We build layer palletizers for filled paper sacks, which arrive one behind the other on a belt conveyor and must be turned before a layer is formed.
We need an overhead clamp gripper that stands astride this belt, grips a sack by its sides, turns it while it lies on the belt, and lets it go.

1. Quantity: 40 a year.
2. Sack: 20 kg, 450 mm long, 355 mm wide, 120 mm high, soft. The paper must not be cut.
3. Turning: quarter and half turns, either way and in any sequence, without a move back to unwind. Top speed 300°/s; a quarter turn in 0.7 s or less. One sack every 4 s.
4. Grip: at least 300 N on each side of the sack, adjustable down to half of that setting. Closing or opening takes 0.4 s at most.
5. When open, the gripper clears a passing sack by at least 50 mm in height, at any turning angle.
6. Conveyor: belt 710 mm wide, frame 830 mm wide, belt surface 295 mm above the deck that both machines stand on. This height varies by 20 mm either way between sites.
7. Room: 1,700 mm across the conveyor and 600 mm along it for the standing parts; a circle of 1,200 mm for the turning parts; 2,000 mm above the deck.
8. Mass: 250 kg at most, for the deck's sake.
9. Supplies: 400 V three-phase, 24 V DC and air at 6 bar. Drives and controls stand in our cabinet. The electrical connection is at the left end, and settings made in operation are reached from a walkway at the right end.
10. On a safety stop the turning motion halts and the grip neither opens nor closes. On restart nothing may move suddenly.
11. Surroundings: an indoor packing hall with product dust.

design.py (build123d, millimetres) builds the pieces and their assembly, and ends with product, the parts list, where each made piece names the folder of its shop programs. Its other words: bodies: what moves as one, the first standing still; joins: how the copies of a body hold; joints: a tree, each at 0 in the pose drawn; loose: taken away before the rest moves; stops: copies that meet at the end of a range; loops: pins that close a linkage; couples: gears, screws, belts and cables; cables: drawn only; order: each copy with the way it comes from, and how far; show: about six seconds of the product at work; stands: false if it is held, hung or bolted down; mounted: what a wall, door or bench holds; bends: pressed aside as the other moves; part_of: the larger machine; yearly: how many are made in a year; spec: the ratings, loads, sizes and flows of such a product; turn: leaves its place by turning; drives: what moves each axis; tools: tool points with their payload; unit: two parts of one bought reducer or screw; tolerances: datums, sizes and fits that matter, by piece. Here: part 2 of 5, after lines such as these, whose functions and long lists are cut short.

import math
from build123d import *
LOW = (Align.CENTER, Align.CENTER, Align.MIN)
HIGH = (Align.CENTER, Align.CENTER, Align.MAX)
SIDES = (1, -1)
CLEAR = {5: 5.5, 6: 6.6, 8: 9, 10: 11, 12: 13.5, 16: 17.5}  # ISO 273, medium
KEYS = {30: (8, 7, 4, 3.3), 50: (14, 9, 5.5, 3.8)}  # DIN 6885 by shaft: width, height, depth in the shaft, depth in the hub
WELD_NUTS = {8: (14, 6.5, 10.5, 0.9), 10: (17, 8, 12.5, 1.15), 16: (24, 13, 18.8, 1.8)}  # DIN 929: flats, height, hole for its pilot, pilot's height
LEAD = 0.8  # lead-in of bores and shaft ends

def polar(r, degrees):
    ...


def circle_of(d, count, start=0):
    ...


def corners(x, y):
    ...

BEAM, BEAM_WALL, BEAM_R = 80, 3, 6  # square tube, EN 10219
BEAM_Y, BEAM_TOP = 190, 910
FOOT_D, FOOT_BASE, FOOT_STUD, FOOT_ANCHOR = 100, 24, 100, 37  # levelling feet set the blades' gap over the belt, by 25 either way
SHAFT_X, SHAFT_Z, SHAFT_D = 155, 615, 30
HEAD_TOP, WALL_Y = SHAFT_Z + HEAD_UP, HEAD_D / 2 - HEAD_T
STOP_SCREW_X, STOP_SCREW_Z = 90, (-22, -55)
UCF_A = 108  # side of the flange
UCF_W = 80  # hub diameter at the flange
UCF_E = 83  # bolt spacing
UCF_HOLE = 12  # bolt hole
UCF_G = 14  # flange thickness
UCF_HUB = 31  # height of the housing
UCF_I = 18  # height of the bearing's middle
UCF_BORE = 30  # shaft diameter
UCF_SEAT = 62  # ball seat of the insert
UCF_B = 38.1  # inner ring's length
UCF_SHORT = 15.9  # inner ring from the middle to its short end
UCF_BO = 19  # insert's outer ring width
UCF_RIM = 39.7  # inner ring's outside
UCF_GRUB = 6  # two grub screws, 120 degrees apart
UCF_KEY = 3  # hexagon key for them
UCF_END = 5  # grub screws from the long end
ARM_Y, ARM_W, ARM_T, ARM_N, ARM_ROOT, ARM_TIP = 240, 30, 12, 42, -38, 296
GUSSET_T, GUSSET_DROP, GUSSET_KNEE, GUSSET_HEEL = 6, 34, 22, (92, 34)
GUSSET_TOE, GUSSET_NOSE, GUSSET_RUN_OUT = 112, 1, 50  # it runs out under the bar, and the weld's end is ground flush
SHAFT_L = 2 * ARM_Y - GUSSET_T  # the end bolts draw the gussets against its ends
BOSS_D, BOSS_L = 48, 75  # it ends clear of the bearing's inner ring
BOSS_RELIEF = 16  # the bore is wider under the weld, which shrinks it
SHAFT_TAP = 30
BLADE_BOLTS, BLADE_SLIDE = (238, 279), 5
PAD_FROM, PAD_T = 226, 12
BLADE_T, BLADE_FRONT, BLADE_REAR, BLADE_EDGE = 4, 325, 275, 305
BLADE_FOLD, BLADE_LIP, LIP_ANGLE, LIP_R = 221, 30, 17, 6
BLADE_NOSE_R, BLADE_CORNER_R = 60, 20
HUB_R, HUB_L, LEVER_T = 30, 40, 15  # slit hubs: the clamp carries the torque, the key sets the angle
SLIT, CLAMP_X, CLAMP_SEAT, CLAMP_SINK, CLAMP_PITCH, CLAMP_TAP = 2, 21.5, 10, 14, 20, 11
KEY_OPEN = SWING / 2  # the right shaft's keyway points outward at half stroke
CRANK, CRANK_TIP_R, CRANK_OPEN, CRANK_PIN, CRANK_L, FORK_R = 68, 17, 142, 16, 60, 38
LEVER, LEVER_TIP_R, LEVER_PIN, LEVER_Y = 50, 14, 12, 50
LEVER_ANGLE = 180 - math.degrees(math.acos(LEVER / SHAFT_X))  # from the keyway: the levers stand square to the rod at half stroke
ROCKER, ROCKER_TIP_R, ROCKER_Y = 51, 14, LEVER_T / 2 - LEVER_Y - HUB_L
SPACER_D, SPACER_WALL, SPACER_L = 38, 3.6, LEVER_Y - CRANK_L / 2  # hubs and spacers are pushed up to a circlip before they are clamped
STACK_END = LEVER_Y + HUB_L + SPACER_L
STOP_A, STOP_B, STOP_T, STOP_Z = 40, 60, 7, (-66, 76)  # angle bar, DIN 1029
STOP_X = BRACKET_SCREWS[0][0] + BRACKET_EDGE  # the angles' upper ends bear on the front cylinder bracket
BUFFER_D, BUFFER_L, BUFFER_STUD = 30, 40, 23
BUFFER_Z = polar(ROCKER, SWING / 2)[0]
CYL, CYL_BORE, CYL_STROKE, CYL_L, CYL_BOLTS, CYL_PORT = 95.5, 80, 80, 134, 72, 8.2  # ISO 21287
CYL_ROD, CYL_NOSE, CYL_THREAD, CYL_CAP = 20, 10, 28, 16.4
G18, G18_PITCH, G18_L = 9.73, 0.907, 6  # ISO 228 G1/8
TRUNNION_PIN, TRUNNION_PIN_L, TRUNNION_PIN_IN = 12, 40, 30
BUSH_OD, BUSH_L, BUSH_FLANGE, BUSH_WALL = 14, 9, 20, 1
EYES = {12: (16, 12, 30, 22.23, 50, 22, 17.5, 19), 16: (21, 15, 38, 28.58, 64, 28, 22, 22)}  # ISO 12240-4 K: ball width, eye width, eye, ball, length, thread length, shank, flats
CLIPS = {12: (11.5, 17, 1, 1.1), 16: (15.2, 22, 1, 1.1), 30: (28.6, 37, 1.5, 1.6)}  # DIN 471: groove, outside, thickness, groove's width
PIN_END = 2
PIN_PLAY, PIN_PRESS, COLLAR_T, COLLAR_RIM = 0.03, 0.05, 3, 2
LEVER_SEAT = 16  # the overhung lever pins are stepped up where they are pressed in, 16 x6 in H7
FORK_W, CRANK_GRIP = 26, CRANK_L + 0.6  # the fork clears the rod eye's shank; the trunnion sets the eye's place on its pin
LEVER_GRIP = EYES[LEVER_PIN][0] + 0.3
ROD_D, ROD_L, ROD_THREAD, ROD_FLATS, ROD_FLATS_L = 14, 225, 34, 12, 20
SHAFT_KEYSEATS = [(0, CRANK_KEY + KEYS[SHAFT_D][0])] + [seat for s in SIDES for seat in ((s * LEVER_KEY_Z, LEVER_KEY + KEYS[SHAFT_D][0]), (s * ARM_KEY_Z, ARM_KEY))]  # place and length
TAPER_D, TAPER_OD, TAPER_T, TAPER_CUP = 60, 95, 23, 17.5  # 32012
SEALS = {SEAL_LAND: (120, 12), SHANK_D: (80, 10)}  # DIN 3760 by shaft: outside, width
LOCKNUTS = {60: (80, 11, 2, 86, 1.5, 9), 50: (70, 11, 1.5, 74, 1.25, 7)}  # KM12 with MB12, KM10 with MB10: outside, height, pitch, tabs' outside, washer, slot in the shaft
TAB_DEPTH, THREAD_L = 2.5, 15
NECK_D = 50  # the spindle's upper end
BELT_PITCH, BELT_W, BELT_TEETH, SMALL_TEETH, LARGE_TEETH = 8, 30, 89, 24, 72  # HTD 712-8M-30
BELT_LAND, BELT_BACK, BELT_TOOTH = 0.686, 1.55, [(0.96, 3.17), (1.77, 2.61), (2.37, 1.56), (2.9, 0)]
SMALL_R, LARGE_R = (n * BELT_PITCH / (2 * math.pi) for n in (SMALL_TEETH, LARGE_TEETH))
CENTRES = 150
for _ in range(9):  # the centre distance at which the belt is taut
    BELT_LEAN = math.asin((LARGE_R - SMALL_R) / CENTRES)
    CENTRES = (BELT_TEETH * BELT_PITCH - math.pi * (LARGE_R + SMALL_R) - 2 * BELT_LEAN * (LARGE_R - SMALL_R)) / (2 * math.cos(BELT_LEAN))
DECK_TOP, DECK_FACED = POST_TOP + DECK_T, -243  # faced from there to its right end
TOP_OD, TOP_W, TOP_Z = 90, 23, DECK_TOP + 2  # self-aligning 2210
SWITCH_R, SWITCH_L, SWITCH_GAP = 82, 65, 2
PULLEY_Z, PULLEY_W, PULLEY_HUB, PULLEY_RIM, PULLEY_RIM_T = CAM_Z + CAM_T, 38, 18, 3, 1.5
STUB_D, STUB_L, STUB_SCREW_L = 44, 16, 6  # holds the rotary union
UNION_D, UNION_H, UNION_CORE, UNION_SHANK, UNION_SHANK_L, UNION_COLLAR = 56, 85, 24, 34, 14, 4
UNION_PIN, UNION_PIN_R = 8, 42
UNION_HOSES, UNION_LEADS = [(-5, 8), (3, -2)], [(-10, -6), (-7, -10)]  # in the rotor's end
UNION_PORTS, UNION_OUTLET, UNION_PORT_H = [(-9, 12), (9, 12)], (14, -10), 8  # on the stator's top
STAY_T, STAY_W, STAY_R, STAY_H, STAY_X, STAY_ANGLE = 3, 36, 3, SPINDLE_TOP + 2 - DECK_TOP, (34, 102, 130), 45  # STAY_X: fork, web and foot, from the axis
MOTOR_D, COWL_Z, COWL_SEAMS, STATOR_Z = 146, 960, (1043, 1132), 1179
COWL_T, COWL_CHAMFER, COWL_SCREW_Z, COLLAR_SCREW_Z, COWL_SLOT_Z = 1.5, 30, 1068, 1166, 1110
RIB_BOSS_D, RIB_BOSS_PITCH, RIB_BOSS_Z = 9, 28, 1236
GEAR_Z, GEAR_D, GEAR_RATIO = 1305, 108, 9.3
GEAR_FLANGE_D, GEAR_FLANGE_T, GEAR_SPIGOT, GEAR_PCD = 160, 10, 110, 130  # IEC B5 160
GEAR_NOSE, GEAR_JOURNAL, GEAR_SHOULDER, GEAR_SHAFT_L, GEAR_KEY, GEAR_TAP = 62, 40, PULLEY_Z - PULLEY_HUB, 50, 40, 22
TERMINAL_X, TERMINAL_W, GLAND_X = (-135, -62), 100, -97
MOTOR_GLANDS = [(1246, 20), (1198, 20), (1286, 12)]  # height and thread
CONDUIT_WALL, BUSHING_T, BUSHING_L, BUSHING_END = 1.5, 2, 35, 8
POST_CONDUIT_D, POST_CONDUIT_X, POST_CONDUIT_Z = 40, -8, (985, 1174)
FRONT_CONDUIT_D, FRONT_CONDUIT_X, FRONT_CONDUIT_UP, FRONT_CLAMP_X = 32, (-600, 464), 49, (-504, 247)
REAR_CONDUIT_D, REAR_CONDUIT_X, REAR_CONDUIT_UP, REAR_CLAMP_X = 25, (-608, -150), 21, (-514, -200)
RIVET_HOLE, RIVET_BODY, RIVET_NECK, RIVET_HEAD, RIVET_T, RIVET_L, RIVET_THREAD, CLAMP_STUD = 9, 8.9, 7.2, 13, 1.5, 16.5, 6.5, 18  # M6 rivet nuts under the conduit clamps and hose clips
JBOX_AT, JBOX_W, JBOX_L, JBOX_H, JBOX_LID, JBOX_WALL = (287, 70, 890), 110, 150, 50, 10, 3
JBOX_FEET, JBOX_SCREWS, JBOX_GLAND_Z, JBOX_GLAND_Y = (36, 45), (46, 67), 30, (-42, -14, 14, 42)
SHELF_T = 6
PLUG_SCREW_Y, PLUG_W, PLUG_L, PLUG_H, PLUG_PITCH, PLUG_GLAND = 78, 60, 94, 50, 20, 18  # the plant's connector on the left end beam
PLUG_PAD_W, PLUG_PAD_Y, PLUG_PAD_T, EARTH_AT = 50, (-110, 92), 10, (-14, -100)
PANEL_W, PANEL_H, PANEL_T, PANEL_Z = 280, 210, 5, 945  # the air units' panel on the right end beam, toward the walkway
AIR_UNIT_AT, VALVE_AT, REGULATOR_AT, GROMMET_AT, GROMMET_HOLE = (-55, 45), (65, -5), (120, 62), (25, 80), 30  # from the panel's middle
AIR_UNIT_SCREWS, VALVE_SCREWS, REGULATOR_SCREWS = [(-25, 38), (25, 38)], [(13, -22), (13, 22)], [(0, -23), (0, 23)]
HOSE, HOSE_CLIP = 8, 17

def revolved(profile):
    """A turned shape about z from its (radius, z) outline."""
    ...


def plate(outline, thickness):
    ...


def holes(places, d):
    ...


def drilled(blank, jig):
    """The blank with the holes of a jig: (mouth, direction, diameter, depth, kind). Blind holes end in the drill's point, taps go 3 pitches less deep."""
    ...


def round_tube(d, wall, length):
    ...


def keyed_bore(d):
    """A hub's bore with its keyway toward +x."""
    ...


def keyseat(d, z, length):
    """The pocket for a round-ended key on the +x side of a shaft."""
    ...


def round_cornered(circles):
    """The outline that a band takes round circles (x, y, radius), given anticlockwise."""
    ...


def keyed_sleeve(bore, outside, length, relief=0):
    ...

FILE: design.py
def stop_jig(side):
    """The angle's heel is the z axis; its short leg lies on the head's front wall. The left one is the right one upside down."""
    height = lambda z: z - STOP_Z[0] if side > 0 else STOP_Z[1] - z
    return ([((STOP_SCREW_X - STOP_X, 0, height(z)), (0, 1, 0), WELD_NUTS[8][2], STOP_T, "plain") for z in STOP_SCREW_Z]
            + [((0, WALL_Y + ROCKER_Y, height(s * BUFFER_Z)), (1, 0, 0), CLEAR[8], STOP_T, "plain") for s in SIDES])


def buffer_bracket(side):
    with BuildPart() as angle:
        Box(STOP_A, STOP_T, STOP_Z[1] - STOP_Z[0], align=Align.MIN)
        Box(STOP_T, STOP_B, STOP_Z[1] - STOP_Z[0], align=Align.MIN)
    return drilled(angle.part, stop_jig(side))


def make_right_buffer_bracket():
    return buffer_bracket(1)


def make_left_buffer_bracket():
    return buffer_bracket(-1)


# ---- Shafts and linkage. Keyways point to +x.

SHAFT_END = [(SHAFT_D / 2 - LEAD, SHAFT_L / 2), (SHAFT_D / 2, SHAFT_L / 2 - LEAD)]
SHAFT_JIG = [((0, 0, s * SHAFT_L / 2), (0, 0, -s), 16, SHAFT_TAP, "blind tap") for s in SIDES]


def clip_groove(d, z):
    groove, _, _, width = CLIPS[d]
    return round_tube(d + 2, (d + 2 - groove) / 2, width).translate((0, 0, z))


def make_flap_shaft():
    """Ground bar, 30 h6. Its play in the H7 hubs lies in the tolerances: both are drawn at 30."""
    with BuildPart() as shaft:
        Cylinder(SHAFT_D / 2, SHAFT_L)
        chamfer(shaft.edges().filter_by(GeomType.CIRCLE), LEAD)
        for z, length in SHAFT_KEYSEATS:
            add(keyseat(SHAFT_D, z, length), mode=Mode.SUBTRACT)
        add(clip_groove(SHAFT_D, STACK_END), mode=Mode.SUBTRACT)
    return drilled(shaft.part, SHAFT_JIG)


def make_short_spacer():
    return round_tube(SPACER_D, SPACER_WALL, SPACER_L)


def make_long_spacer():
    return round_tube(SPACER_D, SPACER_WALL, 2 * LEVER_Y)


CRANK_TIP, LEVER_TIP = polar(CRANK, CRANK_OPEN - KEY_OPEN), polar(LEVER, LEVER_ANGLE)


def clamp_seats(length):
    """Under the heads of a hub's screws, which come from -y."""
    return [Pos(-CLAMP_X, -CLAMP_SEAT, (k + 0.5) * CLAMP_PITCH) * Rot(90, 0, 0) for k in range(length // CLAMP_PITCH)]


def clamp_hub(blank, length):
    """Bored, with its keyway toward +x, and slit toward -x."""
    with BuildPart() as hub:
        add(blank)
        extrude(keyed_bore(SHAFT_D), amount=length, dir=(0, 0, 1), mode=Mode.SUBTRACT)
        with Locations(Pos(0, 0, 0), Pos(0, 0, length) * Rot(180, 0, 0)):
            Cone(SHAFT_D / 2 + LEAD, SHAFT_D / 2, LEAD, align=LOW, mode=Mode.SUBTRACT)
        Box(2 * HUB_R, SLIT, length, align=(Align.MAX, Align.CENTER, Align.MIN), mode=Mode.SUBTRACT)
        with Locations(*clamp_seats(length)):
            Cylinder(CLAMP_SINK / 2, HUB_R, align=LOW, mode=Mode.SUBTRACT)
            Cylinder(CLEAR[8] / 2, CLAMP_SEAT, align=HIGH, mode=Mode.SUBTRACT)
    return drilled(hub.part, [((-CLAMP_X, SLIT / 2, seat.position.Z), (0, 1, 0), 8, CLAMP_TAP, "blind tap") for seat in clamp_seats(length)])


def bossed(outline):
    with BuildPart() as lever:
        extrude(outline, amount=LEVER_T, dir=(0, 0, 1))
        Cylinder(HUB_R, HUB_L, align=LOW)
    return clamp_hub(lever.part, HUB_L)


def crank_outline():
    return round_cornered([(0, 0, HUB_R), (*CRANK_TIP, CRANK_TIP_R)])


def make_crank():
    with BuildPart() as crank:
        extrude(crank_outline(), amount=CRANK_L, dir=(0, 0, 1))
        with Locations((0, 0, (CRANK_L - FORK_W) / 2)):  # the fork for the rod eye
            add(round_tube(4 * CRANK, 2 * CRANK - FORK_R, FORK_W), mode=Mode.SUBTRACT)
        with Locations(CRANK_TIP):
            Hole(CRANK_PIN / 2)
    return clamp_hub(crank.part, CRANK_L)


def coupling_lever_outline():
    return round_cornered([(0, 0, HUB_R), (*LEVER_TIP, LEVER_TIP_R)])


def make_coupling_lever():
    return drilled(bossed(coupling_lever_outline()), [((*LEVER_TIP, LEVER_T), (0, 0, -1), LEVER_SEAT, LEVER_T, "ream")])


def stop_rocker_outline():
    with BuildSketch() as outline:
        Circle(HUB_R)
        SlotCenterToCenter(2 * ROCKER, 2 * ROCKER_TIP_R, rotation=90)
        fillet([v for v in outline.vertices() if 1 < abs(v.Y) < HUB_R], 4)
    return outline.sketch


def make_stop_rocker():
    return bossed(stop_rocker_outline())


def journal_profile(d, grip, seat):
    """A pin from its free end to its collar, whose face is z = 0. seat: the hole that the collar covers."""
    r, end, collar = (d - PIN_PLAY) / 2, grip + CLIPS[d][3] + PIN_END, seat / 2 + COLLAR_RIM
    return [(r - LEAD, end), (r, end - LEAD), (r, 0), (collar, 0), (collar, -COLLAR_T)]


LEVER_PIN_SHANK = [((LEVER_SEAT + PIN_PRESS) / 2, -COLLAR_T), ((LEVER_SEAT + PIN_PRESS) / 2, 1 - COLLAR_T - LEVER_T), (LEVER_SEAT / 2 - 0.3, -COLLAR_T - LEVER_T)]


def pivot_pin(d, grip, seat, shank=()):
    profile = journal_profile(d, grip, seat) + list(shank)
    with BuildPart() as pin:
        add(revolved([(0, profile[0][1]), *profile, (0, profile[-1][1])]))
        add(clip_groove(d, grip), mode=Mode.SUBTRACT)
    return pin.part


def make_crank_pin():
    return pivot_pin(CRANK_PIN, CRANK_GRIP, CRANK_PIN)


def make_lever_pin():
    return pivot_pin(LEVER_PIN, LEVER_GRIP, LEVER_SEAT, LEVER_PIN_SHANK)


ROD_END = [(LEVER_PIN / 2 - 1.2, ROD_L / 2), (LEVER_PIN / 2, ROD_L / 2 - 1.2), (LEVER_PIN / 2, ROD_L / 2 - ROD_THREAD - 5), (ROD_D / 2, ROD_L / 2 - ROD_THREAD - 6)]


def make_coupling_rod():
    """M12 right-hand at +z and left-hand at -z: turning it by its flats sets the flaps to each other."""
    with BuildPart() as rod:
        add(revolved([(0, ROD_L / 2), *ROD_END, *[(r, -z) for r, z in ROD_END[::-1]], (0, -ROD_L / 2)]))
        with Locations(*[(s * ROD_FLATS, 0) for s in SIDES]):
            Box(ROD_FLATS, 2 * ROD_D, ROD_FLATS_L, mode=Mode.SUBTRACT)
    return rod.part


# ---- Flaps

def make_arm_boss():
    return keyed_sleeve(SHAFT_D, BOSS_D, BOSS_L, BOSS_RELIEF)


def arm_gusset_outline():
    with BuildSketch() as outline:
        Polygon((ARM_ROOT, ARM_N), (ARM_ROOT, -GUSSET_DROP), (GUSSET_KNEE, -GUSSET_DROP), GUSSET_HEEL, (GUSSET_TOE, ARM_N - GUSSET_NOSE), (GUSSET_TOE, ARM_N), align=None)
        fillet(outline.vertices().sort_by_distance(GUSSET_HEEL)[0], GUSSET_RUN_OUT)
        fillet(outline.vertices().group_by(Axis.Y)[0], 4)
        Circle(CLEAR[16] / 2, mode=Mode.SUBTRACT)
    return outline.sketch


def make_arm_gusset():
    return plate(arm_gusset_outline(), GUSSET_T)


def arm_bar_outline():
    with BuildSketch() as outline:
        with Locations((ARM_ROOT, 0)):
            Rectangle(ARM_TIP - ARM_ROOT, ARM_W, align=(Align.MIN, Align.CENTER))
        fillet(outline.vertices(), 2)
        with Locations(*[(s, 0) for s in BLADE_BOLTS]):
            SlotCenterToCenter(2 * BLADE_SLIDE, CLEAR[8], mode=Mode.SUBTRACT)
    return outline.sketch


def make_arm_bar():
    return plate(arm_bar_outline(), ARM_T)


PAD_JIG = [((s, 0, PAD_T), (0, 0, -1), 8, PAD_T, "tap") for s in BLADE_BOLTS]


def blade_pad_outline():
    with BuildSketch() as outline:
        with Locations((PAD_FROM, 0)):
            Rectangle(ARM_TIP - 4 - PAD_FROM, ARM_W, align=(Align.MIN, Align.CENTER))
        fillet(outline.vertices(), 2)
    return outline.sketch


def make_blade_pad():
    return drilled(plate(blade_pad_outline(), PAD_T), PAD_JIG)


LIP_K = 0.43
LIP_BEND = math.radians(LIP_ANGLE) * (LIP_R + LIP_K * BLADE_T)  # the bend's width in the flat


def blade_outline(side):
    """In the flat. The long end, with the round nose, meets the sack."""
    inner = BLADE_FOLD - LIP_BEND - BLADE_LIP
    with BuildSketch() as outline:
        with Locations(((inner + BLADE_EDGE) / 2, side * (BLADE_REAR - BLADE_FRONT) / 2)):
            Rectangle(BLADE_EDGE - inner, BLADE_FRONT + BLADE_REAR)
        nose, *others = outline.vertices().sort_by_distance((inner, -side * BLADE_FRONT))
        fillet(others, BLADE_CORNER_R)
        fillet(outline.vertices().sort_by_distance(nose)[0], BLADE_NOSE_R)
    return outline.sketch


def blade(side):
    """The gripping face is z = 0; the lip bends away from the sack."""
    fold = Axis((BLADE_FOLD, 0, BLADE_T + LIP_R), (0, 1, 0))
    flat = plate(blade_outline(side), BLADE_T)
    lip = split(flat, Plane.YZ.offset(BLADE_FOLD - LIP_BEND), Keep.BOTTOM).translate((LIP_BEND, 0, 0)).rotate(fold, LIP_ANGLE)
    face = split(flat, Plane.YZ.offset(BLADE_FOLD), Keep.TOP)
    with BuildPart() as bend:
        extrude(blade_outline(side), amount=3 * BLADE_T, both=True)
    with BuildPart() as sheet:
        with BuildSketch(Plane.YZ.offset(BLADE_FOLD)):
            Rectangle(2 * BLADE_FRONT, BLADE_T, align=(Align.CENTER, Align.MIN))
        revolve(axis=fold, revolution_arc=LIP_ANGLE)
        add(bend.part.translate((LIP_BEND / 2, 0, 0)).rotate(fold, LIP_ANGLE / 2), mode=Mode.INTERSECT)
        add(face)
        add(lip)
    return sheet.part


def make_right_jaw_blade():
    return blade(1)


def make_left_jaw_blade():
    return blade(-1)


# ---- Conduits, the junction box's shelf, the connector's pad and the air panel

def make_post_conduit():
    return round_tube(POST_CONDUIT_D, CONDUIT_WALL, POST_CONDUIT_Z[1] - POST_CONDUIT_Z[0])


def make_front_conduit():
    return round_tube(FRONT_CONDUIT_D, CONDUIT_WALL, FRONT_CONDUIT_X[1] - FRONT_CONDUIT_X[0])


def make_rear_conduit():
    return round_tube(REAR_CONDUIT_D, CONDUIT_WALL, REAR_CONDUIT_X[1] - REAR_CONDUIT_X[0])


SHELF_Y = (-JBOX_FEET[1] - 15, BEAM_Y - BEAM / 2 - JBOX_AT[1])  # from the box's middle, up to the rear beam


def box_shelf_outline():
    with BuildSketch() as top:
        with Locations((0, sum(SHELF_Y) / 2)):
            Rectangle(JBOX_W - 6, SHELF_Y[1] - SHELF_Y[0])
        fillet(top.vertices().group_by(Axis.Y)[0], 6)
        add(holes(corners(*JBOX_FEET), CLEAR[6]), mode=Mode.SUBTRACT)
    return top.sketch


def make_box_shelf():
    return plate(box_shelf_outline(), SHELF_T)


PLUG_PAD_JIG = [((x, y, PLUG_PAD_T), (0, 0, -1), 6, PLUG_PAD_T, "tap") for x, y in [(0, s * PLUG_SCREW_Y) for s in SIDES] + [EARTH_AT]]


def connector_pad_outline():
    with BuildSketch() as outline:
        with Locations((0, sum(PLUG_PAD_Y) / 2)):
            RectangleRounded(PLUG_PAD_W, PLUG_PAD_Y[1] - PLUG_PAD_Y[0], 3)
    return outline.sketch


def make_connector_pad():
    """Its threads and the earth terminal's seat are masked in coating."""
    return drilled(plate(connector_pad_outline(), PLUG_PAD_T), PLUG_PAD_JIG)


PANEL_JIG = [((u + x, v + y, PANEL_T), (0, 0, -1), 5, PANEL_T, "tap")
             for (u, v), screws in ((AIR_UNIT_AT, AIR_UNIT_SCREWS), (VALVE_AT, VALVE_SCREWS), (REGULATOR_AT, REGULATOR_SCREWS)) for x, y in screws]


def air_panel_outline():
    with BuildSketch() as outline:
        RectangleRounded(PANEL_W, PANEL_H, 10)
        add(holes([GROMMET_AT], GROMMET_HOLE), mode=Mode.SUBTRACT)
    return outline.sketch


def make_air_panel():
    return drilled(plate(air_panel_outline(), PANEL_T), PANEL_JIG)


# ---- Bought: fasteners and feet

FLANGE_HEADS = {6: (10, 6.6, 14.2), 8: (13, 8.1, 18), 10: (15, 9.2, 22.3), 12: (16, 11.5, 26.6), 16: (21, 14.4, 35)}  # DIN 6921: flats, height, flange
HEXAGONS = {8: (13, 6.8, 4), 10: (16, 8.4, 5), 12: (18, 10.8, 6), 16: (24, 14.8, 8)}  # flats, ISO 4032 and ISO 4035 heights
CAP_HEADS = {8: (13, 6), 10: (16, 8), 12: (18, 10)}  # ISO 4762: head, socket
BUTTON_HEADS = {4: (7.6, 2.2, 2.5), 5: (9.5, 2.75, 3)}  # ISO 7380: head, height, socket
WASHER_D, WASHER_T = 20, 2  # ISO 7089 M10


def hexagon(flats, height):
    """A hexagon prism with its top corners turned off."""
    with BuildPart() as prism:
        with BuildSketch():
            RegularPolygon(flats / 2, 6, major_radius=False)
        extrude(amount=height)
        add(revolved([(0, 0), (0.62 * flats, 0), (0.62 * flats, height - 0.1 * flats), (0.45 * flats, height), (0, height)]), mode=Mode.INTERSECT)
    return prism.part


def shank(d, length):
    return [(0, -length), (d / 2 - 0.6, -length), (d / 2, 0.6 - length), (d / 2, 0)]


def socket_screw(profile, flats, depth):
    with BuildPart() as screw:
        add(revolved(profile))
        with BuildSketch(Plane.XY.offset(profile[-1][1])):
            RegularPolygon(flats / 2, 6, major_radius=False)
        extrude(amount=-depth, mode=Mode.SUBTRACT)
    return screw.part


def make_flange_bolt(d, length):
    flats, height, flange = FLANGE_HEADS[d]
    with BuildPart() as bolt:
        add(revolved([*shank(d, length), (flange / 2, 0), (flange / 2, 0.15 * d), (0.4 * flats, 0.35 * d), (0, 0.35 * d)]))
        add(hexagon(flats, height))
    return bolt.part


def make_cap_screw(d, length, washer=False):
    (head, flats), seat = CAP_HEADS[d], WASHER_T * washer
    under = [(WASHER_D / 2, 0), (WASHER_D / 2, seat), (head / 2, seat)] if washer else [(head / 2, 0)]
    return socket_screw([*shank(d, length), *under, (head / 2, seat + 0.9 * d), (head / 2 - 0.1 * d, seat + d), (0, seat + d)], flats, 0.55 * d)


def make_button_screw(d, length):
    head, height, flats = BUTTON_HEADS[d]
    return socket_screw([*shank(d, length), (head / 2, 0), (head / 2, 0.15 * height), (0.42 * head, 0.55 * height), (0.22 * head, height), (0, height)], flats, 0.6 * height)


def make_set_screw(d, length):
    return socket_screw([*shank(d, length), (0, 0)], d / 2, length / 2)


def make_nut(d, thin=False):
    with BuildPart() as nut:
        add(hexagon(HEXAGONS[d][0], HEXAGONS[d][1 + thin]))
        Hole(d / 2)
    return nut.part


def make_weld_nut(d):
    """It stands on z = 0, with its pilot down in the hole and its flats toward x."""
    flats, height, hole, pilot = WELD_NUTS[d]
    with BuildPart() as nut:
        add(hexagon(flats, height).rotate(Axis.Z, 30))
        Cylinder(hole / 2 - 0.1, pilot, align=HIGH)
        Hole(d / 2)
    return nut.part


def make_washer(bore, outside, thickness):
    return round_tube(outside, (outside - bore) / 2, thickness)


EYE_BOLT_L, EYE_BOLT_COLLAR, EYE_BOLT_E, EYE_BOLT_OUTER, EYE_BOLT_WIRE = 17, 25, 8, 45, 10  # DIN 580 M10


def make_eye_bolt():
    with BuildPart() as bolt:
        add(revolved([*shank(10, EYE_BOLT_L), (EYE_BOLT_COLLAR / 2, 0), (EYE_BOLT_COLLAR / 2, 0.45 * EYE_BOLT_E), (0.28 * EYE_BOLT_WIRE, EYE_BOLT_E), (0, EYE_BOLT_E)]))
        with Locations(Pos(0, 0, EYE_BOLT_OUTER / 2 + 0.1) * Rot(90, 0, 0)):
            Torus((EYE_BOLT_OUTER - EYE_BOLT_WIRE) / 2, EYE_BOLT_WIRE / 2)
    return bolt.part


def make_levelling_foot():
    """Its stud turns in the base, but is drawn in one with it."""
    top = FOOT_BASE + FOOT_STUD
    with BuildPart() as foot:
        add(revolved([(0, 0), (FOOT_D / 2, 0), (FOOT_D / 2, 6), (24, 6), (15, FOOT_BASE - 10), (8, FOOT_BASE - 10), (8, top - 1), (7, top), (0, top)]))
        with Locations((0, 0, FOOT_BASE - 10)):
            add(hexagon(HEXAGONS[16][0], 10))
        with Locations(*[(0, s * FOOT_ANCHOR) for s in SIDES]):
            Hole(CLEAR[12] / 2)
    return foot.part


def make_rivet_nut():
    """Its head seats on z = 0. Drawn as sold, without the collar that setting folds behind the wall."""
    return revolved([(RIVET_NECK / 2, RIVET_T), (RIVET_HEAD / 2, RIVET_T), (RIVET_HEAD / 2, 0), (RIVET_BODY / 2, 0), (RIVET_BODY / 2, -RIVET_L), (3, -RIVET_L), (3, RIVET_THREAD - RIVET_L), (RIVET_NECK / 2, RIVET_THREAD - RIVET_L)])


def make_flange_nut(d):
    flats, _, flange = FLANGE_HEADS[d]
    with BuildPart() as nut:
        add(revolved([(0, 0), (flange / 2, 0), (flange / 2, 0.15 * d), (0.4 * flats, 0.35 * d), (0, 0.35 * d)]))
        add(hexagon(flats, d))
        Hole(d / 2)
    return nut.part


def make_dowel(d, length):
    with BuildPart() as dowel:
        Cylinder(d / 2, length, align=LOW)
        chamfer(dowel.edges().filter_by(GeomType.CIRCLE), d / 10)
    return dowel.part


def make_key(d, length, form="A"):
    """In its place on the +x side of a shaft along z. Form A has round ends, B square ones."""
    width, height, depth, _ = KEYS[d]
    with BuildPart() as key:
        with BuildSketch(Plane.YZ.offset(d / 2 - depth)):
            if form == "A":
                SlotOverall(length, width, rotation=90)
            else:
                Rectangle(width, length)
        extrude(amount=height)
    return key.part


def make_circlip(d):
    groove, outside, t, _ = CLIPS[d]
    with BuildPart() as clip:
        with BuildSketch():
            with Locations((-0.4 * t, 0)):
                Circle(groove / 2 + 1.6 * t)
            with Locations(*[(groove / 2 + t, s * 2.6 * t) for s in SIDES]):
                Circle((outside - groove) / 2 - 0.6 * t)
            Circle(groove / 2, mode=Mode.SUBTRACT)
            Rectangle(outside, 1.2 * t, align=(Align.MIN, Align.CENTER), mode=Mode.SUBTRACT)
            add(holes([(groove / 2 + 1.2 * t, s * 2.6 * t) for s in SIDES], 1.5 * t), mode=Mode.SUBTRACT)
        extrude(amount=t)
    return clip.part


# ---- Bought: bearings, seals, rod ends, buffers

def make_ucf_housing():
    with BuildPart() as housing:
        with BuildSketch():
            RectangleRounded(UCF_A, UCF_A, (UCF_A - UCF_E) / 2)
        extrude(amount=UCF_G)
        fillet(housing.edges().group_by(Axis.Z)[-1], 1.5)
        with Locations((0, 0, UCF_G)):
            Cone(UCF_W / 2 - 0.5, 0.46 * UCF_W, UCF_HUB - UCF_G, align=(Align.CENTER, Align.CENTER, Align.MIN))
        with Locations(Pos(0, 0, (UCF_G + UCF_HUB) / 2 + 1) * Rot(0, 0, -90) * Rot(0, 90, 0)):  # the grease nipple
            Cylinder(3.5, UCF_W / 2 + 4, align=(Align.CENTER, Align.CENTER, Align.MIN))
            Cylinder(2.2, UCF_W / 2 + 8, align=(Align.CENTER, Align.CENTER, Align.MIN))
        with Locations((0, 0, UCF_I)):
            Sphere(UCF_SEAT / 2 + 0.05, mode=Mode.SUBTRACT)  # the insert swivels in this seat
        with Locations((0, 0, UCF_I / 2)):
            Box(UCF_SEAT + 0.1, UCF_BO + 0.6, UCF_I, mode=Mode.SUBTRACT)  # the insert goes in here, turned on edge
        Cylinder(0.42 * UCF_A, 0.7 * UCF_G, mode=Mode.SUBTRACT)  # the back is hollow
        with GridLocations(UCF_E, UCF_E, 2, 2):
            Cylinder(UCF_HOLE / 2, 3 * UCF_G, mode=Mode.SUBTRACT)
    return housing.part


def make_ucf_outer_ring():
    with BuildPart() as ring:
        Sphere(UCF_SEAT / 2)
        Cylinder(UCF_SEAT, UCF_BO, mode=Mode.INTERSECT)
        Cylinder(UCF_RIM / 2 + 0.05, UCF_BO, mode=Mode.SUBTRACT)
        with Locations((0, 0, -UCF_BO / 2), (0, 0, UCF_BO / 2)):
            Cylinder(0.2 * UCF_RIM + 0.3 * UCF_SEAT, 2.4, mode=Mode.SUBTRACT)  # the seals lie a little deep
    return Pos(0, 0, UCF_I) * ring.part


def make_ucf_inner_ring():
    with BuildPart() as ring:
        Cylinder(UCF_RIM / 2, UCF_B, align=(Align.CENTER, Align.CENTER, Align.MIN))
        chamfer(ring.edges().filter_by(GeomType.CIRCLE), 0.6)
        Cylinder(UCF_BORE / 2, 3 * UCF_B, mode=Mode.SUBTRACT)
        for turn in (-100, 20):
            side = Pos(0, 0, UCF_B - UCF_END) * Rot(0, 0, turn) * Pos(UCF_RIM / 2, 0, 0) * Rot(0, 90, 0)
            with Locations(side):
                Cylinder(UCF_GRUB / 2, 1.6, mode=Mode.SUBTRACT)  # a grub screw, just under the surface
            with BuildSketch(Plane(side)):
                RegularPolygon(UCF_KEY / math.sqrt(3), 6)
            extrude(amount=-3, mode=Mode.SUBTRACT)
    return Pos(0, 0, UCF_I - UCF_SHORT) * ring.part


ROLLERS, RACE_ANGLE, ROLLER_LEAN, ROLLER_APEX, ROLLER_REACH, ROLLER_L = 22, 16, 14.6, -139, 154.7, 15  # inside of a 32012


def make_taper_cup():
    """Its back is z = 0."""
    race = lambda z: 0.04 + (z - ROLLER_APEX) * math.tan(math.radians(RACE_ANGLE))
    return revolved([(race(0), 0), (TAPER_OD / 2 - 1, 0), (TAPER_OD / 2, 1), (TAPER_OD / 2, TAPER_CUP), (race(TAPER_CUP), TAPER_CUP)])


def make_taper_cone():
    half = math.radians(RACE_ANGLE - ROLLER_LEAN)
    race = lambda z: 0.08 + (z - ROLLER_APEX) * math.tan(math.radians(ROLLER_LEAN) - half)
    with BuildPart() as cone:
        add(revolved([(TAPER_D / 2, 0), (race(3) + 1, 0), (race(3) + 1, 3), (race(3), 3), (race(19.6), 19.6), (race(19.6) + 2.5, 19.6), (race(19.6) + 2.5, TAPER_T), (TAPER_D / 2 + 1, TAPER_T), (TAPER_D / 2, TAPER_T - 1)]))
        with Locations(*[Rot(0, 0, 360 * k / ROLLERS) * Pos(0, 0, ROLLER_APEX) * Rot(0, ROLLER_LEAN, 0) * Pos(0, 0, ROLLER_REACH) for k in range(ROLLERS)]):
            Cone((ROLLER_REACH - ROLLER_L / 2) * math.tan(half), (ROLLER_REACH + ROLLER_L / 2) * math.tan(half), ROLLER_L)
    return cone.part


def make_top_bearing_ring(outer):
    """The inner ring with its balls swivels in the outer ring's spherical race."""
    race, seat = TOP_OD / 2 - 5, (TOP_OD if outer else NECK_D) / 2
    with BuildPart() as ring:
        with Locations((0, 0, TOP_W / 2)):
            if outer:
                Cylinder(seat, TOP_W)
                Sphere(race + 0.05, mode=Mode.SUBTRACT)
            else:
                Sphere(race)
                Cylinder(race + 1, TOP_W, mode=Mode.INTERSECT)
                Cylinder(seat, TOP_W, mode=Mode.SUBTRACT)
        chamfer(ring.edges().filter_by(GeomType.CIRCLE).filter_by(lambda edge: abs(edge.radius - seat) < 0.01), LEAD)
        with Locations((0, 0, 0), (0, 0, TOP_W - 1)):  # the seals lie a little deep
            add(round_tube(TOP_OD - 8, (TOP_OD - NECK_D) / 2 - 9, 1), mode=Mode.SUBTRACT)
    return ring.part


def make_shaft_seal(d):
    """DIN 3760 A; its closed side is z = 0. Both lips point up: the lower one keeps the grease in, the upper one lets its excess out."""
    r, out, w = d / 2, SEALS[d][0] / 2, SEALS[d][1]
    return revolved([(out - 0.7, 0), (out, 1), (out, w - 1), (out - 0.7, w), (out - 2.6, w), (out - 2.6, 2.8), (r + 3, 2.8), (r + 2.5, 4.2), (r + 4, 6.5), (r + 3, 9.5), (r + 2.3, 9.5), (r, 7.2), (r + 2, 2.8), (r + 2.2, 0)])


def make_locknut(d):
    outside, height, *_ = LOCKNUTS[d]
    with BuildPart() as nut:
        add(revolved([(d / 2, 0), (outside / 2 - 3.5, 0), (outside / 2, 2), (outside / 2, height), (d / 2, height)]))
        with PolarLocations(outside / 2, 4):
            Box(6, 7, height, align=LOW, mode=Mode.SUBTRACT)
    return nut.part


def make_lock_washer(d):
    """One tab is bent into a slot of the locknut once that is set; all are drawn flat."""
    nut, _, _, outside, thickness, slot = LOCKNUTS[d]
    with BuildPart() as washer:
        with BuildSketch():
            Circle(nut / 2 - 3.5)
            with PolarLocations(outside / 2 - 4, 17):
                Rectangle(8, 6)
            Circle(d / 2 + 0.1, mode=Mode.SUBTRACT)
            with Locations((d / 2, 0)):
                Rectangle(2 * TAB_DEPTH - 0.6, slot - 1)
        extrude(amount=thickness)
    return washer.part


def make_grease_nipple():
    with BuildPart() as nipple:
        add(revolved([*shank(6, 5.5), (2.4, 3), (2.4, 7), (3.25, 8.5), (2, 11), (0, 11)]))
        add(hexagon(7, 3))
    return nipple.part


def make_trunnion_bush():
    """The back of its flange is z = 0."""
    return revolved([(TRUNNION_PIN / 2 + 0.02, BUSH_WALL), (TRUNNION_PIN / 2 + 0.02, BUSH_WALL - BUSH_L), (BUSH_OD / 2 - 0.3, BUSH_WALL - BUSH_L), (BUSH_OD / 2, BUSH_WALL - BUSH_L + 0.6),
                     (BUSH_OD / 2, 0), (BUSH_FLANGE / 2, 0), (BUSH_FLANGE / 2, BUSH_WALL)])


def make_rod_end(d):
    """Its bore runs along x, its shank down along z."""
    _, width, eye, ball, length, thread, neck, flats = EYES[d]
    with BuildPart() as end:
        Cylinder(eye / 2, width, rotation=(0, 90, 0))
        fillet(end.edges().filter_by(GeomType.CIRCLE), 0.12 * width)
        with Locations((0, 0, -length)):
            Cylinder(neck / 2, length - (ball + eye) / 4, align=LOW)
            add(hexagon(flats, 0.5 * d).rotate(Axis.Z, 30))
            Cylinder(d / 2, thread, align=LOW, mode=Mode.SUBTRACT)
        Sphere(ball / 2 + 0.03, mode=Mode.SUBTRACT)
    return end.part


def make_rod_end_ball(d):
    width, _, _, ball, *_ = EYES[d]
    with BuildPart() as sphere:
        Sphere(ball / 2)
        Box(width, ball + 1, ball + 1, mode=Mode.INTERSECT)
        Cylinder(d / 2, width, rotation=(0, 90, 0), mode=Mode.SUBTRACT)
    return sphere.part


def make_buffer_stud():
    return revolved([*shank(8, BUFFER_STUD), (BUFFER_D / 2 - 0.3, 0), (BUFFER_D / 2 - 0.3, 2), (0, 2)])


def make_buffer():
    return revolved([(0, 2), (BUFFER_D / 2, 2), (BUFFER_D / 2, BUFFER_L - 2), (BUFFER_D / 2 - 2, BUFFER_L), (0, BUFFER_L)])


# ---- Bought: air cylinder and air fittings. The cylinder's rear face is z = 0, its ports face +y.

def make_cylinder_body():
    with BuildPart() as body:
        for z, side, height in ((0, CYL, CYL_CAP), (CYL_CAP, CYL - 0.6, CYL_L - 2 * CYL_CAP), (CYL_L - CYL_CAP, CYL, CYL_CAP)):  # cap, barrel, cap
            with BuildSketch(Plane.XY.offset(z)):
                RectangleRounded(side, side, 0.1 * CYL)
            extrude(amount=height)
        with BuildSketch(Plane.XY.offset(CYL_CAP)):
            Circle(CYL_BORE / 2)
            with Locations(*[(s * CYL / 2, 0) for s in SIDES]):  # grooves for the switches
                Rectangle(10.6, 6.4)
        extrude(amount=CYL_L - 2 * CYL_CAP, mode=Mode.SUBTRACT)
        with Locations(*[(x, y, z) for x, y in corners(CYL_BOLTS / 2, CYL_BOLTS / 2) for z in (0, CYL_L)]):
            Cylinder(5, 40, mode=Mode.SUBTRACT)
        for z, way in ((CYL_PORT, 1), (CYL_L - CYL_PORT, -1)):  # each port opens into its side of the piston
            with Locations(Pos(0, CYL / 2, z) * Rot(90, 0, 0)):
                Cylinder(G18 / 2, G18_L + 1.5, align=LOW, mode=Mode.SUBTRACT)
                Cylinder(3, 22, align=LOW, mode=Mode.SUBTRACT)
            with Locations((0, CYL / 2 - 18, z + way * CYL_PORT / 2)):
                Cylinder(2.5, CYL_PORT + 1, mode=Mode.SUBTRACT)
        with Locations((0, 0, CYL_L)):
            Cylinder(CYL_ROD / 2 + 0.03, CYL_CAP, align=HIGH, mode=Mode.SUBTRACT)
    return body.part


def make_cylinder_rod():
    piston, nose = CYL_L - CYL_CAP - CYL_STROKE, CYL_L + CYL_NOSE
    return revolved([(0, CYL_CAP), (CYL_BORE / 2 - 0.03, CYL_CAP), (CYL_BORE / 2 - 0.03, piston), (CYL_ROD / 2, piston), (CYL_ROD / 2, nose), (8, nose), (8, nose + CYL_THREAD - 1), (7, nose + CYL_THREAD), (0, nose + CYL_THREAD)])


def make_cylinder_switch():
    with BuildPart() as switch:
        Box(5, 6.4, 27, align=(Align.MIN, Align.CENTER, Align.CENTER))
    return switch.part


FITTING_H, ELBOW_H, ELBOW_REACH = 21, 15, 23.5


def make_straight_fitting():
    with BuildPart() as fitting:
        add(revolved([*shank(G18, G18_L), (6.9, 0), (6.9, FITTING_H - 2.5), (5, FITTING_H - 2.5), (6.5, FITTING_H), (0, FITTING_H)]))
        add(hexagon(14, 5))
        Hole(3)
        with Locations((0, 0, FITTING_H)):
            Hole(HOSE / 2 + 0.05, 18)
    return fitting.part


def make_elbow_fitting():
    """The hose leaves toward +x."""
    with BuildPart() as elbow:
        add(revolved([*shank(G18, G18_L), (6, 0), (6, ELBOW_H + 5), (4, ELBOW_H + 7), (0, ELBOW_H + 7)]))
        add(hexagon(13, 5))
        with Locations(Pos(ELBOW_REACH, 0, ELBOW_H) * Rot(0, 90, 0)):
            Cylinder(7.4, ELBOW_REACH, align=HIGH)
            Cylinder(HOSE / 2 + 0.05, 18, align=HIGH, mode=Mode.SUBTRACT)
            Cylinder(2.6, ELBOW_REACH, align=HIGH, mode=Mode.SUBTRACT)
        with Locations((0, 0, -G18_L)):
            Cylinder(2.8, G18_L + ELBOW_H + 3, align=LOW, mode=Mode.SUBTRACT)
    return elbow.part


def make_union_rotor():
    """Its collar seats on z = 0; hoses and leads go into its lower end."""
    r, end = UNION_SHANK / 2 - 0.02, -UNION_SHANK_L
    with BuildPart() as rotor:
        add(revolved([(0, end), (r - LEAD, end), (r, end + LEAD), (r, 0), (STUB_D / 2, 0), (STUB_D / 2, UNION_COLLAR), (UNION_CORE / 2, UNION_COLLAR), (UNION_CORE / 2, UNION_H - 13), (0, UNION_H - 13)]))
        with Locations((0, 0, UNION_H / 4)):
            Cylinder(UNION_SHANK / 2, 10)  # its bearing
        with Locations(*[(x, y, end) for x, y in UNION_HOSES]):
            Cylinder(HOSE / 2 + 0.05, UNION_SHANK_L, align=LOW, mode=Mode.SUBTRACT)
    return rotor.part

def make_union_stator():
    """The passages and rings inside it are left out."""
    foot = UNION_COLLAR + 1
    with BuildPart() as stator:
        add(revolved([(UNION_CORE / 2 + 0.05, foot), (UNION_D / 2, foot), (UNION_D / 2, UNION_H - 2), (UNION_D / 2 - 2, UNION_H), (0, UNION_H), (0, UNION_H - 12), (UNION_CORE / 2 + 0.05, UNION_H - 12)]))
        with Locations((0, 0, UNION_H / 4)):
            Cylinder(UNION_SHANK / 2 + 0.05, 10.1, mode=Mode.SUBTRACT)
        with Locations(Rot(0, 0, STAY_ANGLE) * Pos(UNION_PIN_R, 0, foot)):  # torque arm and its pin
            Box(UNION_PIN_R - UNION_CORE, 2 * UNION_PIN, 4, align=(Align.MAX, Align.CENTER, Align.MIN))
            Cylinder(UNION_PIN, 4, align=LOW)
            Cylinder(UNION_PIN / 2, 10, align=HIGH)
        with Locations(*[(x, y, UNION_H) for x, y in UNION_PORTS + [UNION_OUTLET]]):
            Cylinder(6.5, UNION_PORT_H, align=LOW)
        with Locations(*[(x, y, UNION_H + UNION_PORT_H) for x, y in UNION_PORTS]):
            Cylinder(HOSE / 2 + 0.05, 16, align=HIGH, mode=Mode.SUBTRACT)
    return stator.part


# Air units stand on z = 0, the panel's face, with +y up; their ports are (mouth, outward), inlet first
AIR_UNIT_PORTS = [((-59, 0, 24), (-1, 0, 0)), ((59, 0, 24), (1, 0, 0))]
VALVE_PORTS = [((-17.5, 0, 11), (-1, 0, 0)), ((17.5, 11, 11), (1, 0, 0)), ((17.5, -11, 11), (1, 0, 0))]
REGULATOR_PORTS = [((-15, 0, 15), (-1, 0, 0)), ((15, 0, 15), (1, 0, 0))]


def ported(unit, ports, screws):
    return drilled(unit, [(mouth, -Vector(out), G18, G18_L, "plain") for mouth, out in ports] + [((x, y, 0), (0, 0, 1), CLEAR[5], 22, "plain") for x, y in screws])


def make_air_service_unit():
    with BuildPart() as unit:
        Box(118, 40, 46, align=LOW)
        with Locations((0, 30)):
            Box(66, 32, 4, align=LOW)  # mounting lug
        with Locations(Pos(0, -20, 24) * Rot(90, 0, 0)):
            add(revolved([(0, 0), (19, 0), (18, 62), (12, 74), (4, 76), (4, 84), (0, 84)]))  # filter bowl and drain
        with Locations(Pos(0, 20, 26) * Rot(-90, 0, 0)):
            Cylinder(14, 36, align=LOW)  # pressure knob
        with Locations((0, 0, 46)):
            Cylinder(19, 14, align=LOW)  # gauge
        with Locations((40, 0, 46)):
            Box(22, 26, 22, align=LOW)  # coil of the soft-start and dump valve
        with Locations(Pos(40, -20, 24) * Rot(90, 0, 0)):
            Cone(8, 6, 26, align=LOW)  # its silencer
        with Locations((-40, 0, 46)):
            Box(8, 30, 14, align=LOW)  # shut-off handle
    return ported(unit.part, AIR_UNIT_PORTS, AIR_UNIT_SCREWS)


def make_clamp_valve():
    with BuildPart() as valve:
        Box(35, 72, 22, align=LOW)
        fillet(valve.edges().filter_by(Axis.Y), 1)
        with Locations(*[(0, s * 57) for s in SIDES]):
            Box(29, 42, 21, align=LOW)  # pilots and coils
        with Locations((0, 63, 21)):
            Box(22, 28, 26, align=LOW)  # one plug for both coils
        with Locations(*[Pos(-17.5, s * 22, 11) * Rot(0, -90, 0) for s in SIDES]):
            Cone(6, 4, 20, align=LOW)  # exhaust throttles with silencers
    return ported(valve.part, VALVE_PORTS, VALVE_SCREWS)


def make_clamp_regulator():
    with BuildPart() as regulator:
        Box(30, 30, 30, align=LOW)
        Box(20, 60, 4, align=LOW)
        add(revolved([(0, 30), (9, 30), (9, 40), (13, 42), (12, 66), (0, 66)]))
    return ported(regulator.part, REGULATOR_PORTS, REGULATOR_SCREWS)


# ---- Bought: gearmotor, at its heights

MOTOR_SHAFT, MOTOR_BEARING, STATOR_OD, STATOR_ID, STATOR_L, SHIELD_T = 20, 47, 116, 72, 80, 12
PACK_Z, BRAKE_Z, FAN_Z, ENCODER_Z, PINION_TOP = 1196, 1106, 1060, 990, 1350
GEAR_TOP = DECK_TOP - GEAR_FLANGE_T


def cowl_section(inset):
    with BuildSketch() as section:
        Rectangle(MOTOR_D - 2 * inset, MOTOR_D - 2 * inset)
        chamfer(section.vertices(), COWL_CHAMFER - 0.6 * inset)
        fillet(section.vertices(), 24 - inset)
    return section.sketch


def make_motor_frame():
    with BuildPart() as frame:
        with BuildSketch(Plane.XY.offset(STATOR_Z)):
            with GridLocations(11, 0, 11, 1):  # cooling ribs
                Rectangle(3.5, MOTOR_D)
            with GridLocations(0, 11, 1, 11):
                Rectangle(MOTOR_D, 3.5)
            Rectangle(92, 92, mode=Mode.SUBTRACT)
            Circle(STATOR_OD / 2 + 5)
            with Locations(*corners(48, 48)):  # tie-bolt bosses
                Circle(13)
            add(cowl_section(2), mode=Mode.INTERSECT)
        extrude(amount=GEAR_Z - STATOR_Z)
        with Locations(*[Pos(k * RIB_BOSS_PITCH, -STATOR_OD / 2 + 10, RIB_BOSS_Z) * Rot(90, 0, 0) for k in (-1, 0, 1)]):  # bosses among the ribs
            Cylinder(RIB_BOSS_D / 2, (MOTOR_D - STATOR_OD) / 2 + 9, align=LOW)
        with BuildSketch(Plane.XY.offset(STATOR_Z)):  # the end shield that the cowl sits on
            add(cowl_section(COWL_T))
        extrude(amount=-SHIELD_T)
        with Locations((sum(TERMINAL_X) / 2, 0, STATOR_Z)):
            Box(TERMINAL_X[1] - TERMINAL_X[0], TERMINAL_W, GEAR_Z - STATOR_Z, align=LOW)
        with Locations((TERMINAL_X[0], 0, (STATOR_Z + GEAR_Z) / 2)):  # the terminal box's lid
            Box(12, TERMINAL_W + 6, GEAR_Z - STATOR_Z + 4)
        with Locations((sum(TERMINAL_X) / 2 - 4, 0, STATOR_Z + 4)):
            Box(TERMINAL_X[1] - TERMINAL_X[0] - 16, TERMINAL_W - 16, GEAR_Z - STATOR_Z - 8, align=LOW, mode=Mode.SUBTRACT)
        with Locations((0, 0, STATOR_Z)):
            Cylinder(STATOR_OD / 2, GEAR_Z - STATOR_Z - SHIELD_T, align=LOW, mode=Mode.SUBTRACT)
        Cylinder(MOTOR_BEARING / 2, GEAR_Z, align=LOW, mode=Mode.SUBTRACT)
    return drilled(frame.part, [((GLAND_X, -TERMINAL_W / 2, z), (0, 1, 0), d, 8, "plain") for z, d in MOTOR_GLANDS])


def make_motor_bearing():
    return round_tube(MOTOR_BEARING, (MOTOR_BEARING - MOTOR_SHAFT) / 2 - 0.03, SHIELD_T)


def make_motor_stator():
    a, b, top = STATOR_ID / 2, STATOR_OD / 2, PACK_Z + STATOR_L
    return revolved([(a, PACK_Z), (a + 3, PACK_Z), (a + 5, PACK_Z - 13), (b - 7, PACK_Z - 13), (b - 5, PACK_Z), (b, PACK_Z), (b, top), (b - 5, top), (b - 7, top + 13), (a + 5, top + 13), (a + 3, top), (a, top)])


def make_motor_rotor():
    with BuildPart() as rotor:
        with Locations((0, 0, ENCODER_Z + 10)):
            Cylinder(MOTOR_SHAFT / 2, PINION_TOP - ENCODER_Z - 10, align=LOW)
        with Locations((0, 0, PACK_Z)):
            Cylinder(STATOR_ID / 2 - 0.3, STATOR_L, align=LOW)
        with Locations((0, 0, STATOR_Z - SHIELD_T - 0.3)):
            Cylinder(45, 8, align=HIGH)  # brake disc
        with Locations((0, 0, FAN_Z)):
            Cylinder(20, 26, align=LOW)
            with PolarLocations(38, 7):
                Box(44, 2.5, 26, align=LOW)
    return rotor.part


def make_motor_brake():
    top = STATOR_Z - SHIELD_T
    return revolved([(16, BRAKE_Z), (58, BRAKE_Z), (58, top), (48, top), (48, top - 8.6), (16, top - 8.6)])


def make_motor_encoder():
    with BuildPart() as encoder:
        with Locations((0, 0, ENCODER_Z)):
            Cylinder(29, 45, align=LOW)
            Cylinder(8, ENCODER_Z - COWL_Z - COWL_T, align=HIGH)  # torque support on the grille
        with Locations((0, 0, ENCODER_Z + 8)):
            Cylinder(MOTOR_SHAFT / 2 + 0.03, 45, align=LOW, mode=Mode.SUBTRACT)
    return encoder.part


def make_motor_cowl():
    def shell(inset):
        with BuildPart() as body:
            with Locations((0, 0, COWL_Z + inset)):
                Cylinder(MOTOR_D / 2 - 1 - inset, COWL_SEAMS[0] - COWL_Z, align=LOW)
            fillet(body.edges().group_by(Axis.Z)[0], 12 - inset)
            with BuildSketch(Plane.XY.offset(COWL_SEAMS[0] + inset)):
                add(cowl_section(inset))
            extrude(amount=STATOR_Z - COWL_SEAMS[0])
        return body.part

    with BuildPart() as cowl:
        add(shell(0))
        with BuildSketch(Plane.XY.offset(COWL_SEAMS[1])):  # the collar that laps over it
            add(cowl_section(-1.5))
        extrude(amount=STATOR_Z - COWL_SEAMS[1])
        with Locations(*[Rot(0, 0, 45 + 90 * k) * Pos(r, 0, z) * Rot(0, 90, 0) for r, z in ((79, COWL_SCREW_Z), (80.5, COLLAR_SCREW_Z)) for k in range(4)]):
            Cylinder(4.5, 7, align=LOW)  # four screws in the cowl, four in the collar
        add(shell(COWL_T), mode=Mode.SUBTRACT)
        with BuildSketch(Plane.XZ):  # slot for the brake's release lever
            with Locations((-44, COWL_SLOT_Z)):
                SlotOverall(38, 8, rotation=90)
        extrude(amount=MOTOR_D, mode=Mode.SUBTRACT)
        with BuildSketch(Plane.XY.offset(COWL_Z)):  # air grille
            for r in (54, 42, 30):
                Circle(r + 3.5)
                Circle(r - 3.5, mode=Mode.SUBTRACT)
            with PolarLocations(0, 3):
                Rectangle(MOTOR_D, 6, mode=Mode.SUBTRACT)
        extrude(amount=COWL_T, mode=Mode.SUBTRACT)
        with Locations(Pos(-29, 0, ENCODER_Z + 10) * Rot(0, -90, 0)):  # the encoder's cable
            Cylinder(5, MOTOR_D / 2, align=LOW, mode=Mode.SUBTRACT)
    return cowl.part


def make_gearbox_housing():
    with BuildPart() as housing:
        with BuildSketch(Plane.XY.offset(GEAR_Z)):
            add(cowl_section(2))
        extrude(amount=SHIELD_T)
        with BuildSketch(Plane.XY.offset(GEAR_Z)):
            add(round_cornered([(0, 0, GEAR_D / 2), (-38, 0, 34)]))  # the bulge holds the layshaft
        extrude(amount=GEAR_TOP - GEAR_Z - 45)
        add(revolved([(0, GEAR_Z), (GEAR_D / 2 - 6, GEAR_Z), (GEAR_D / 2 - 6, GEAR_TOP), (GEAR_FLANGE_D / 2, GEAR_TOP), (GEAR_FLANGE_D / 2, DECK_TOP), (GEAR_SPIGOT / 2 - 0.01, DECK_TOP),
                      (GEAR_SPIGOT / 2 - 0.01, DECK_TOP + 3), (GEAR_SPIGOT / 2 - 0.6, DECK_TOP + 3.5), (GEAR_NOSE / 2, DECK_TOP + 3.5), (GEAR_NOSE / 2, GEAR_SHOULDER - 2), (0, GEAR_SHOULDER - 2)]))
        with BuildSketch(Plane.XY.offset(GEAR_Z + 6)):
            add(round_cornered([(0, 0, GEAR_D / 2 - 6), (-38, 0, 28)]))
        extrude(amount=GEAR_TOP - GEAR_Z - 60, mode=Mode.SUBTRACT)
        Cylinder(GEAR_JOURNAL / 2 + 0.03, 2 * GEAR_TOP, align=LOW, mode=Mode.SUBTRACT)
    return drilled(housing.part, [((x, y, GEAR_TOP), (0, 0, 1), CLEAR[8], GEAR_FLANGE_T, "plain") for x, y in circle_of(GEAR_PCD, 4, 45)])


GEAR_SHAFT_JIG = [((0, 0, GEAR_SHOULDER + GEAR_SHAFT_L), (0, 0, -1), 10, GEAR_TAP, "blind tap")]  # DIN 332 D


def make_gearbox_shaft():
    """With its key and a plain disc for the last wheel; layshaft and teeth are left out."""
    end = GEAR_SHOULDER + GEAR_SHAFT_L
    with BuildPart() as shaft:
        add(revolved([(0, PINION_TOP + 0.5), (SHAFT_D / 2, PINION_TOP + 0.5), (SHAFT_D / 2, PINION_TOP + 30), (42, PINION_TOP + 30), (42, PINION_TOP + 55), (GEAR_JOURNAL / 2, PINION_TOP + 55),
                      (GEAR_JOURNAL / 2, GEAR_SHOULDER), (SHAFT_D / 2, GEAR_SHOULDER), (SHAFT_D / 2, end - 1), (SHAFT_D / 2 - 1, end), (0, end)]))
        with Locations((0, 0, end - GEAR_SHAFT_L / 2)):
            add(make_key(SHAFT_D, GEAR_KEY))
    return drilled(shaft.part, GEAR_SHAFT_JIG)


# ---- Bought: belt and pulleys

BELT_RUN = CENTRES * math.cos(BELT_LEAN)
SMALL_HUB_D, LARGE_HUB_D = 50, 80


def on_belt(s, out):
    """The point s along the pitch line, clockwise from where it leaves the small pulley, and out beyond it."""
    normal, wrap = math.pi / 2 + BELT_LEAN, LARGE_R * (math.pi + 2 * BELT_LEAN)
    about = lambda x, r, t, run=0: (x + (r + out) * math.cos(t) + run * math.sin(t), (r + out) * math.sin(t) - run * math.cos(t))
    if s < BELT_RUN:
        return about(-CENTRES, SMALL_R, normal, s)
    if s < BELT_RUN + wrap:
        return about(0, LARGE_R, normal - (s - BELT_RUN) / LARGE_R)
    if s < 2 * BELT_RUN + wrap:
        return about(0, LARGE_R, -normal, s - BELT_RUN - wrap)
    return about(-CENTRES, SMALL_R, -normal - (s - 2 * BELT_RUN - wrap) / SMALL_R)


def make_toothed_belt():
    tooth = [(-u, depth) for u, depth in BELT_TOOTH[::-1]] + BELT_TOOTH
    with BuildPart() as belt:
        with BuildSketch():
            add(round_cornered([(0, 0, LARGE_R + BELT_BACK), (-CENTRES, 0, SMALL_R + BELT_BACK)]))
            Polygon(*[on_belt((k + 0.5) * BELT_PITCH + u, -BELT_LAND - depth) for k in range(BELT_TEETH) for u, depth in tooth][::-1], align=None, mode=Mode.SUBTRACT)
        extrude(amount=BELT_W / 2, both=True)
    return belt.part


def toothed_wheel(teeth, first_groove):
    r = teeth * BELT_PITCH / (2 * math.pi) - BELT_LAND - 0.03
    with BuildSketch() as groove:
        Polygon((0.6, 3.4), (-3.6, 2.3), (-3.6, -2.3), (0.6, -3.4), align=None)
        fillet(groove.vertices().sort_by(Axis.X)[:2], 1.8)
    with BuildSketch() as wheel:
        Circle(r)
        with PolarLocations(r, teeth, 90 + math.degrees(BELT_LEAN + first_groove)):
            add(groove.sketch, mode=Mode.SUBTRACT)
    return wheel.sketch


def make_small_pulley():
    with BuildPart() as pulley:
        extrude(toothed_wheel(SMALL_TEETH, BELT_PITCH / 2 / SMALL_R), amount=PULLEY_W)
        Cylinder(SMALL_R + PULLEY_RIM, PULLEY_RIM_T, align=LOW)
        Cylinder(SMALL_HUB_D / 2, PULLEY_HUB, align=HIGH)
        extrude(keyed_bore(SHAFT_D), amount=PULLEY_W, both=True, mode=Mode.SUBTRACT)
    return pulley.part


def make_large_pulley():
    with BuildPart() as pulley:
        extrude(toothed_wheel(LARGE_TEETH, (BELT_RUN - BELT_PITCH / 2) / LARGE_R), amount=PULLEY_W)
        Cylinder(LARGE_R + PULLEY_RIM, PULLEY_RIM_T, align=LOW)
        with Locations((0, 0, -13), (0, 0, PULLEY_W - 13)):  # a web between hub and rim
            add(round_tube(2 * LARGE_R - 24, LARGE_R - 12 - LARGE_HUB_D / 2, 26), mode=Mode.SUBTRACT)
        Cylinder(LARGE_HUB_D / 2, PULLEY_W + PULLEY_HUB, align=LOW)
        extrude(keyed_bore(NECK_D), amount=PULLEY_W + PULLEY_HUB, dir=(0, 0, 1), mode=Mode.SUBTRACT)
    return pulley.part


# ---- Bought: electrical fittings

def make_proximity_switch():
    """Its face is z = 0."""
    return revolved([(0, 0), (5.3, 0), (6, -0.7), (6, 10 - SWITCH_L), (5, 10 - SWITCH_L), (4, -SWITCH_L), (0, -SWITCH_L)])
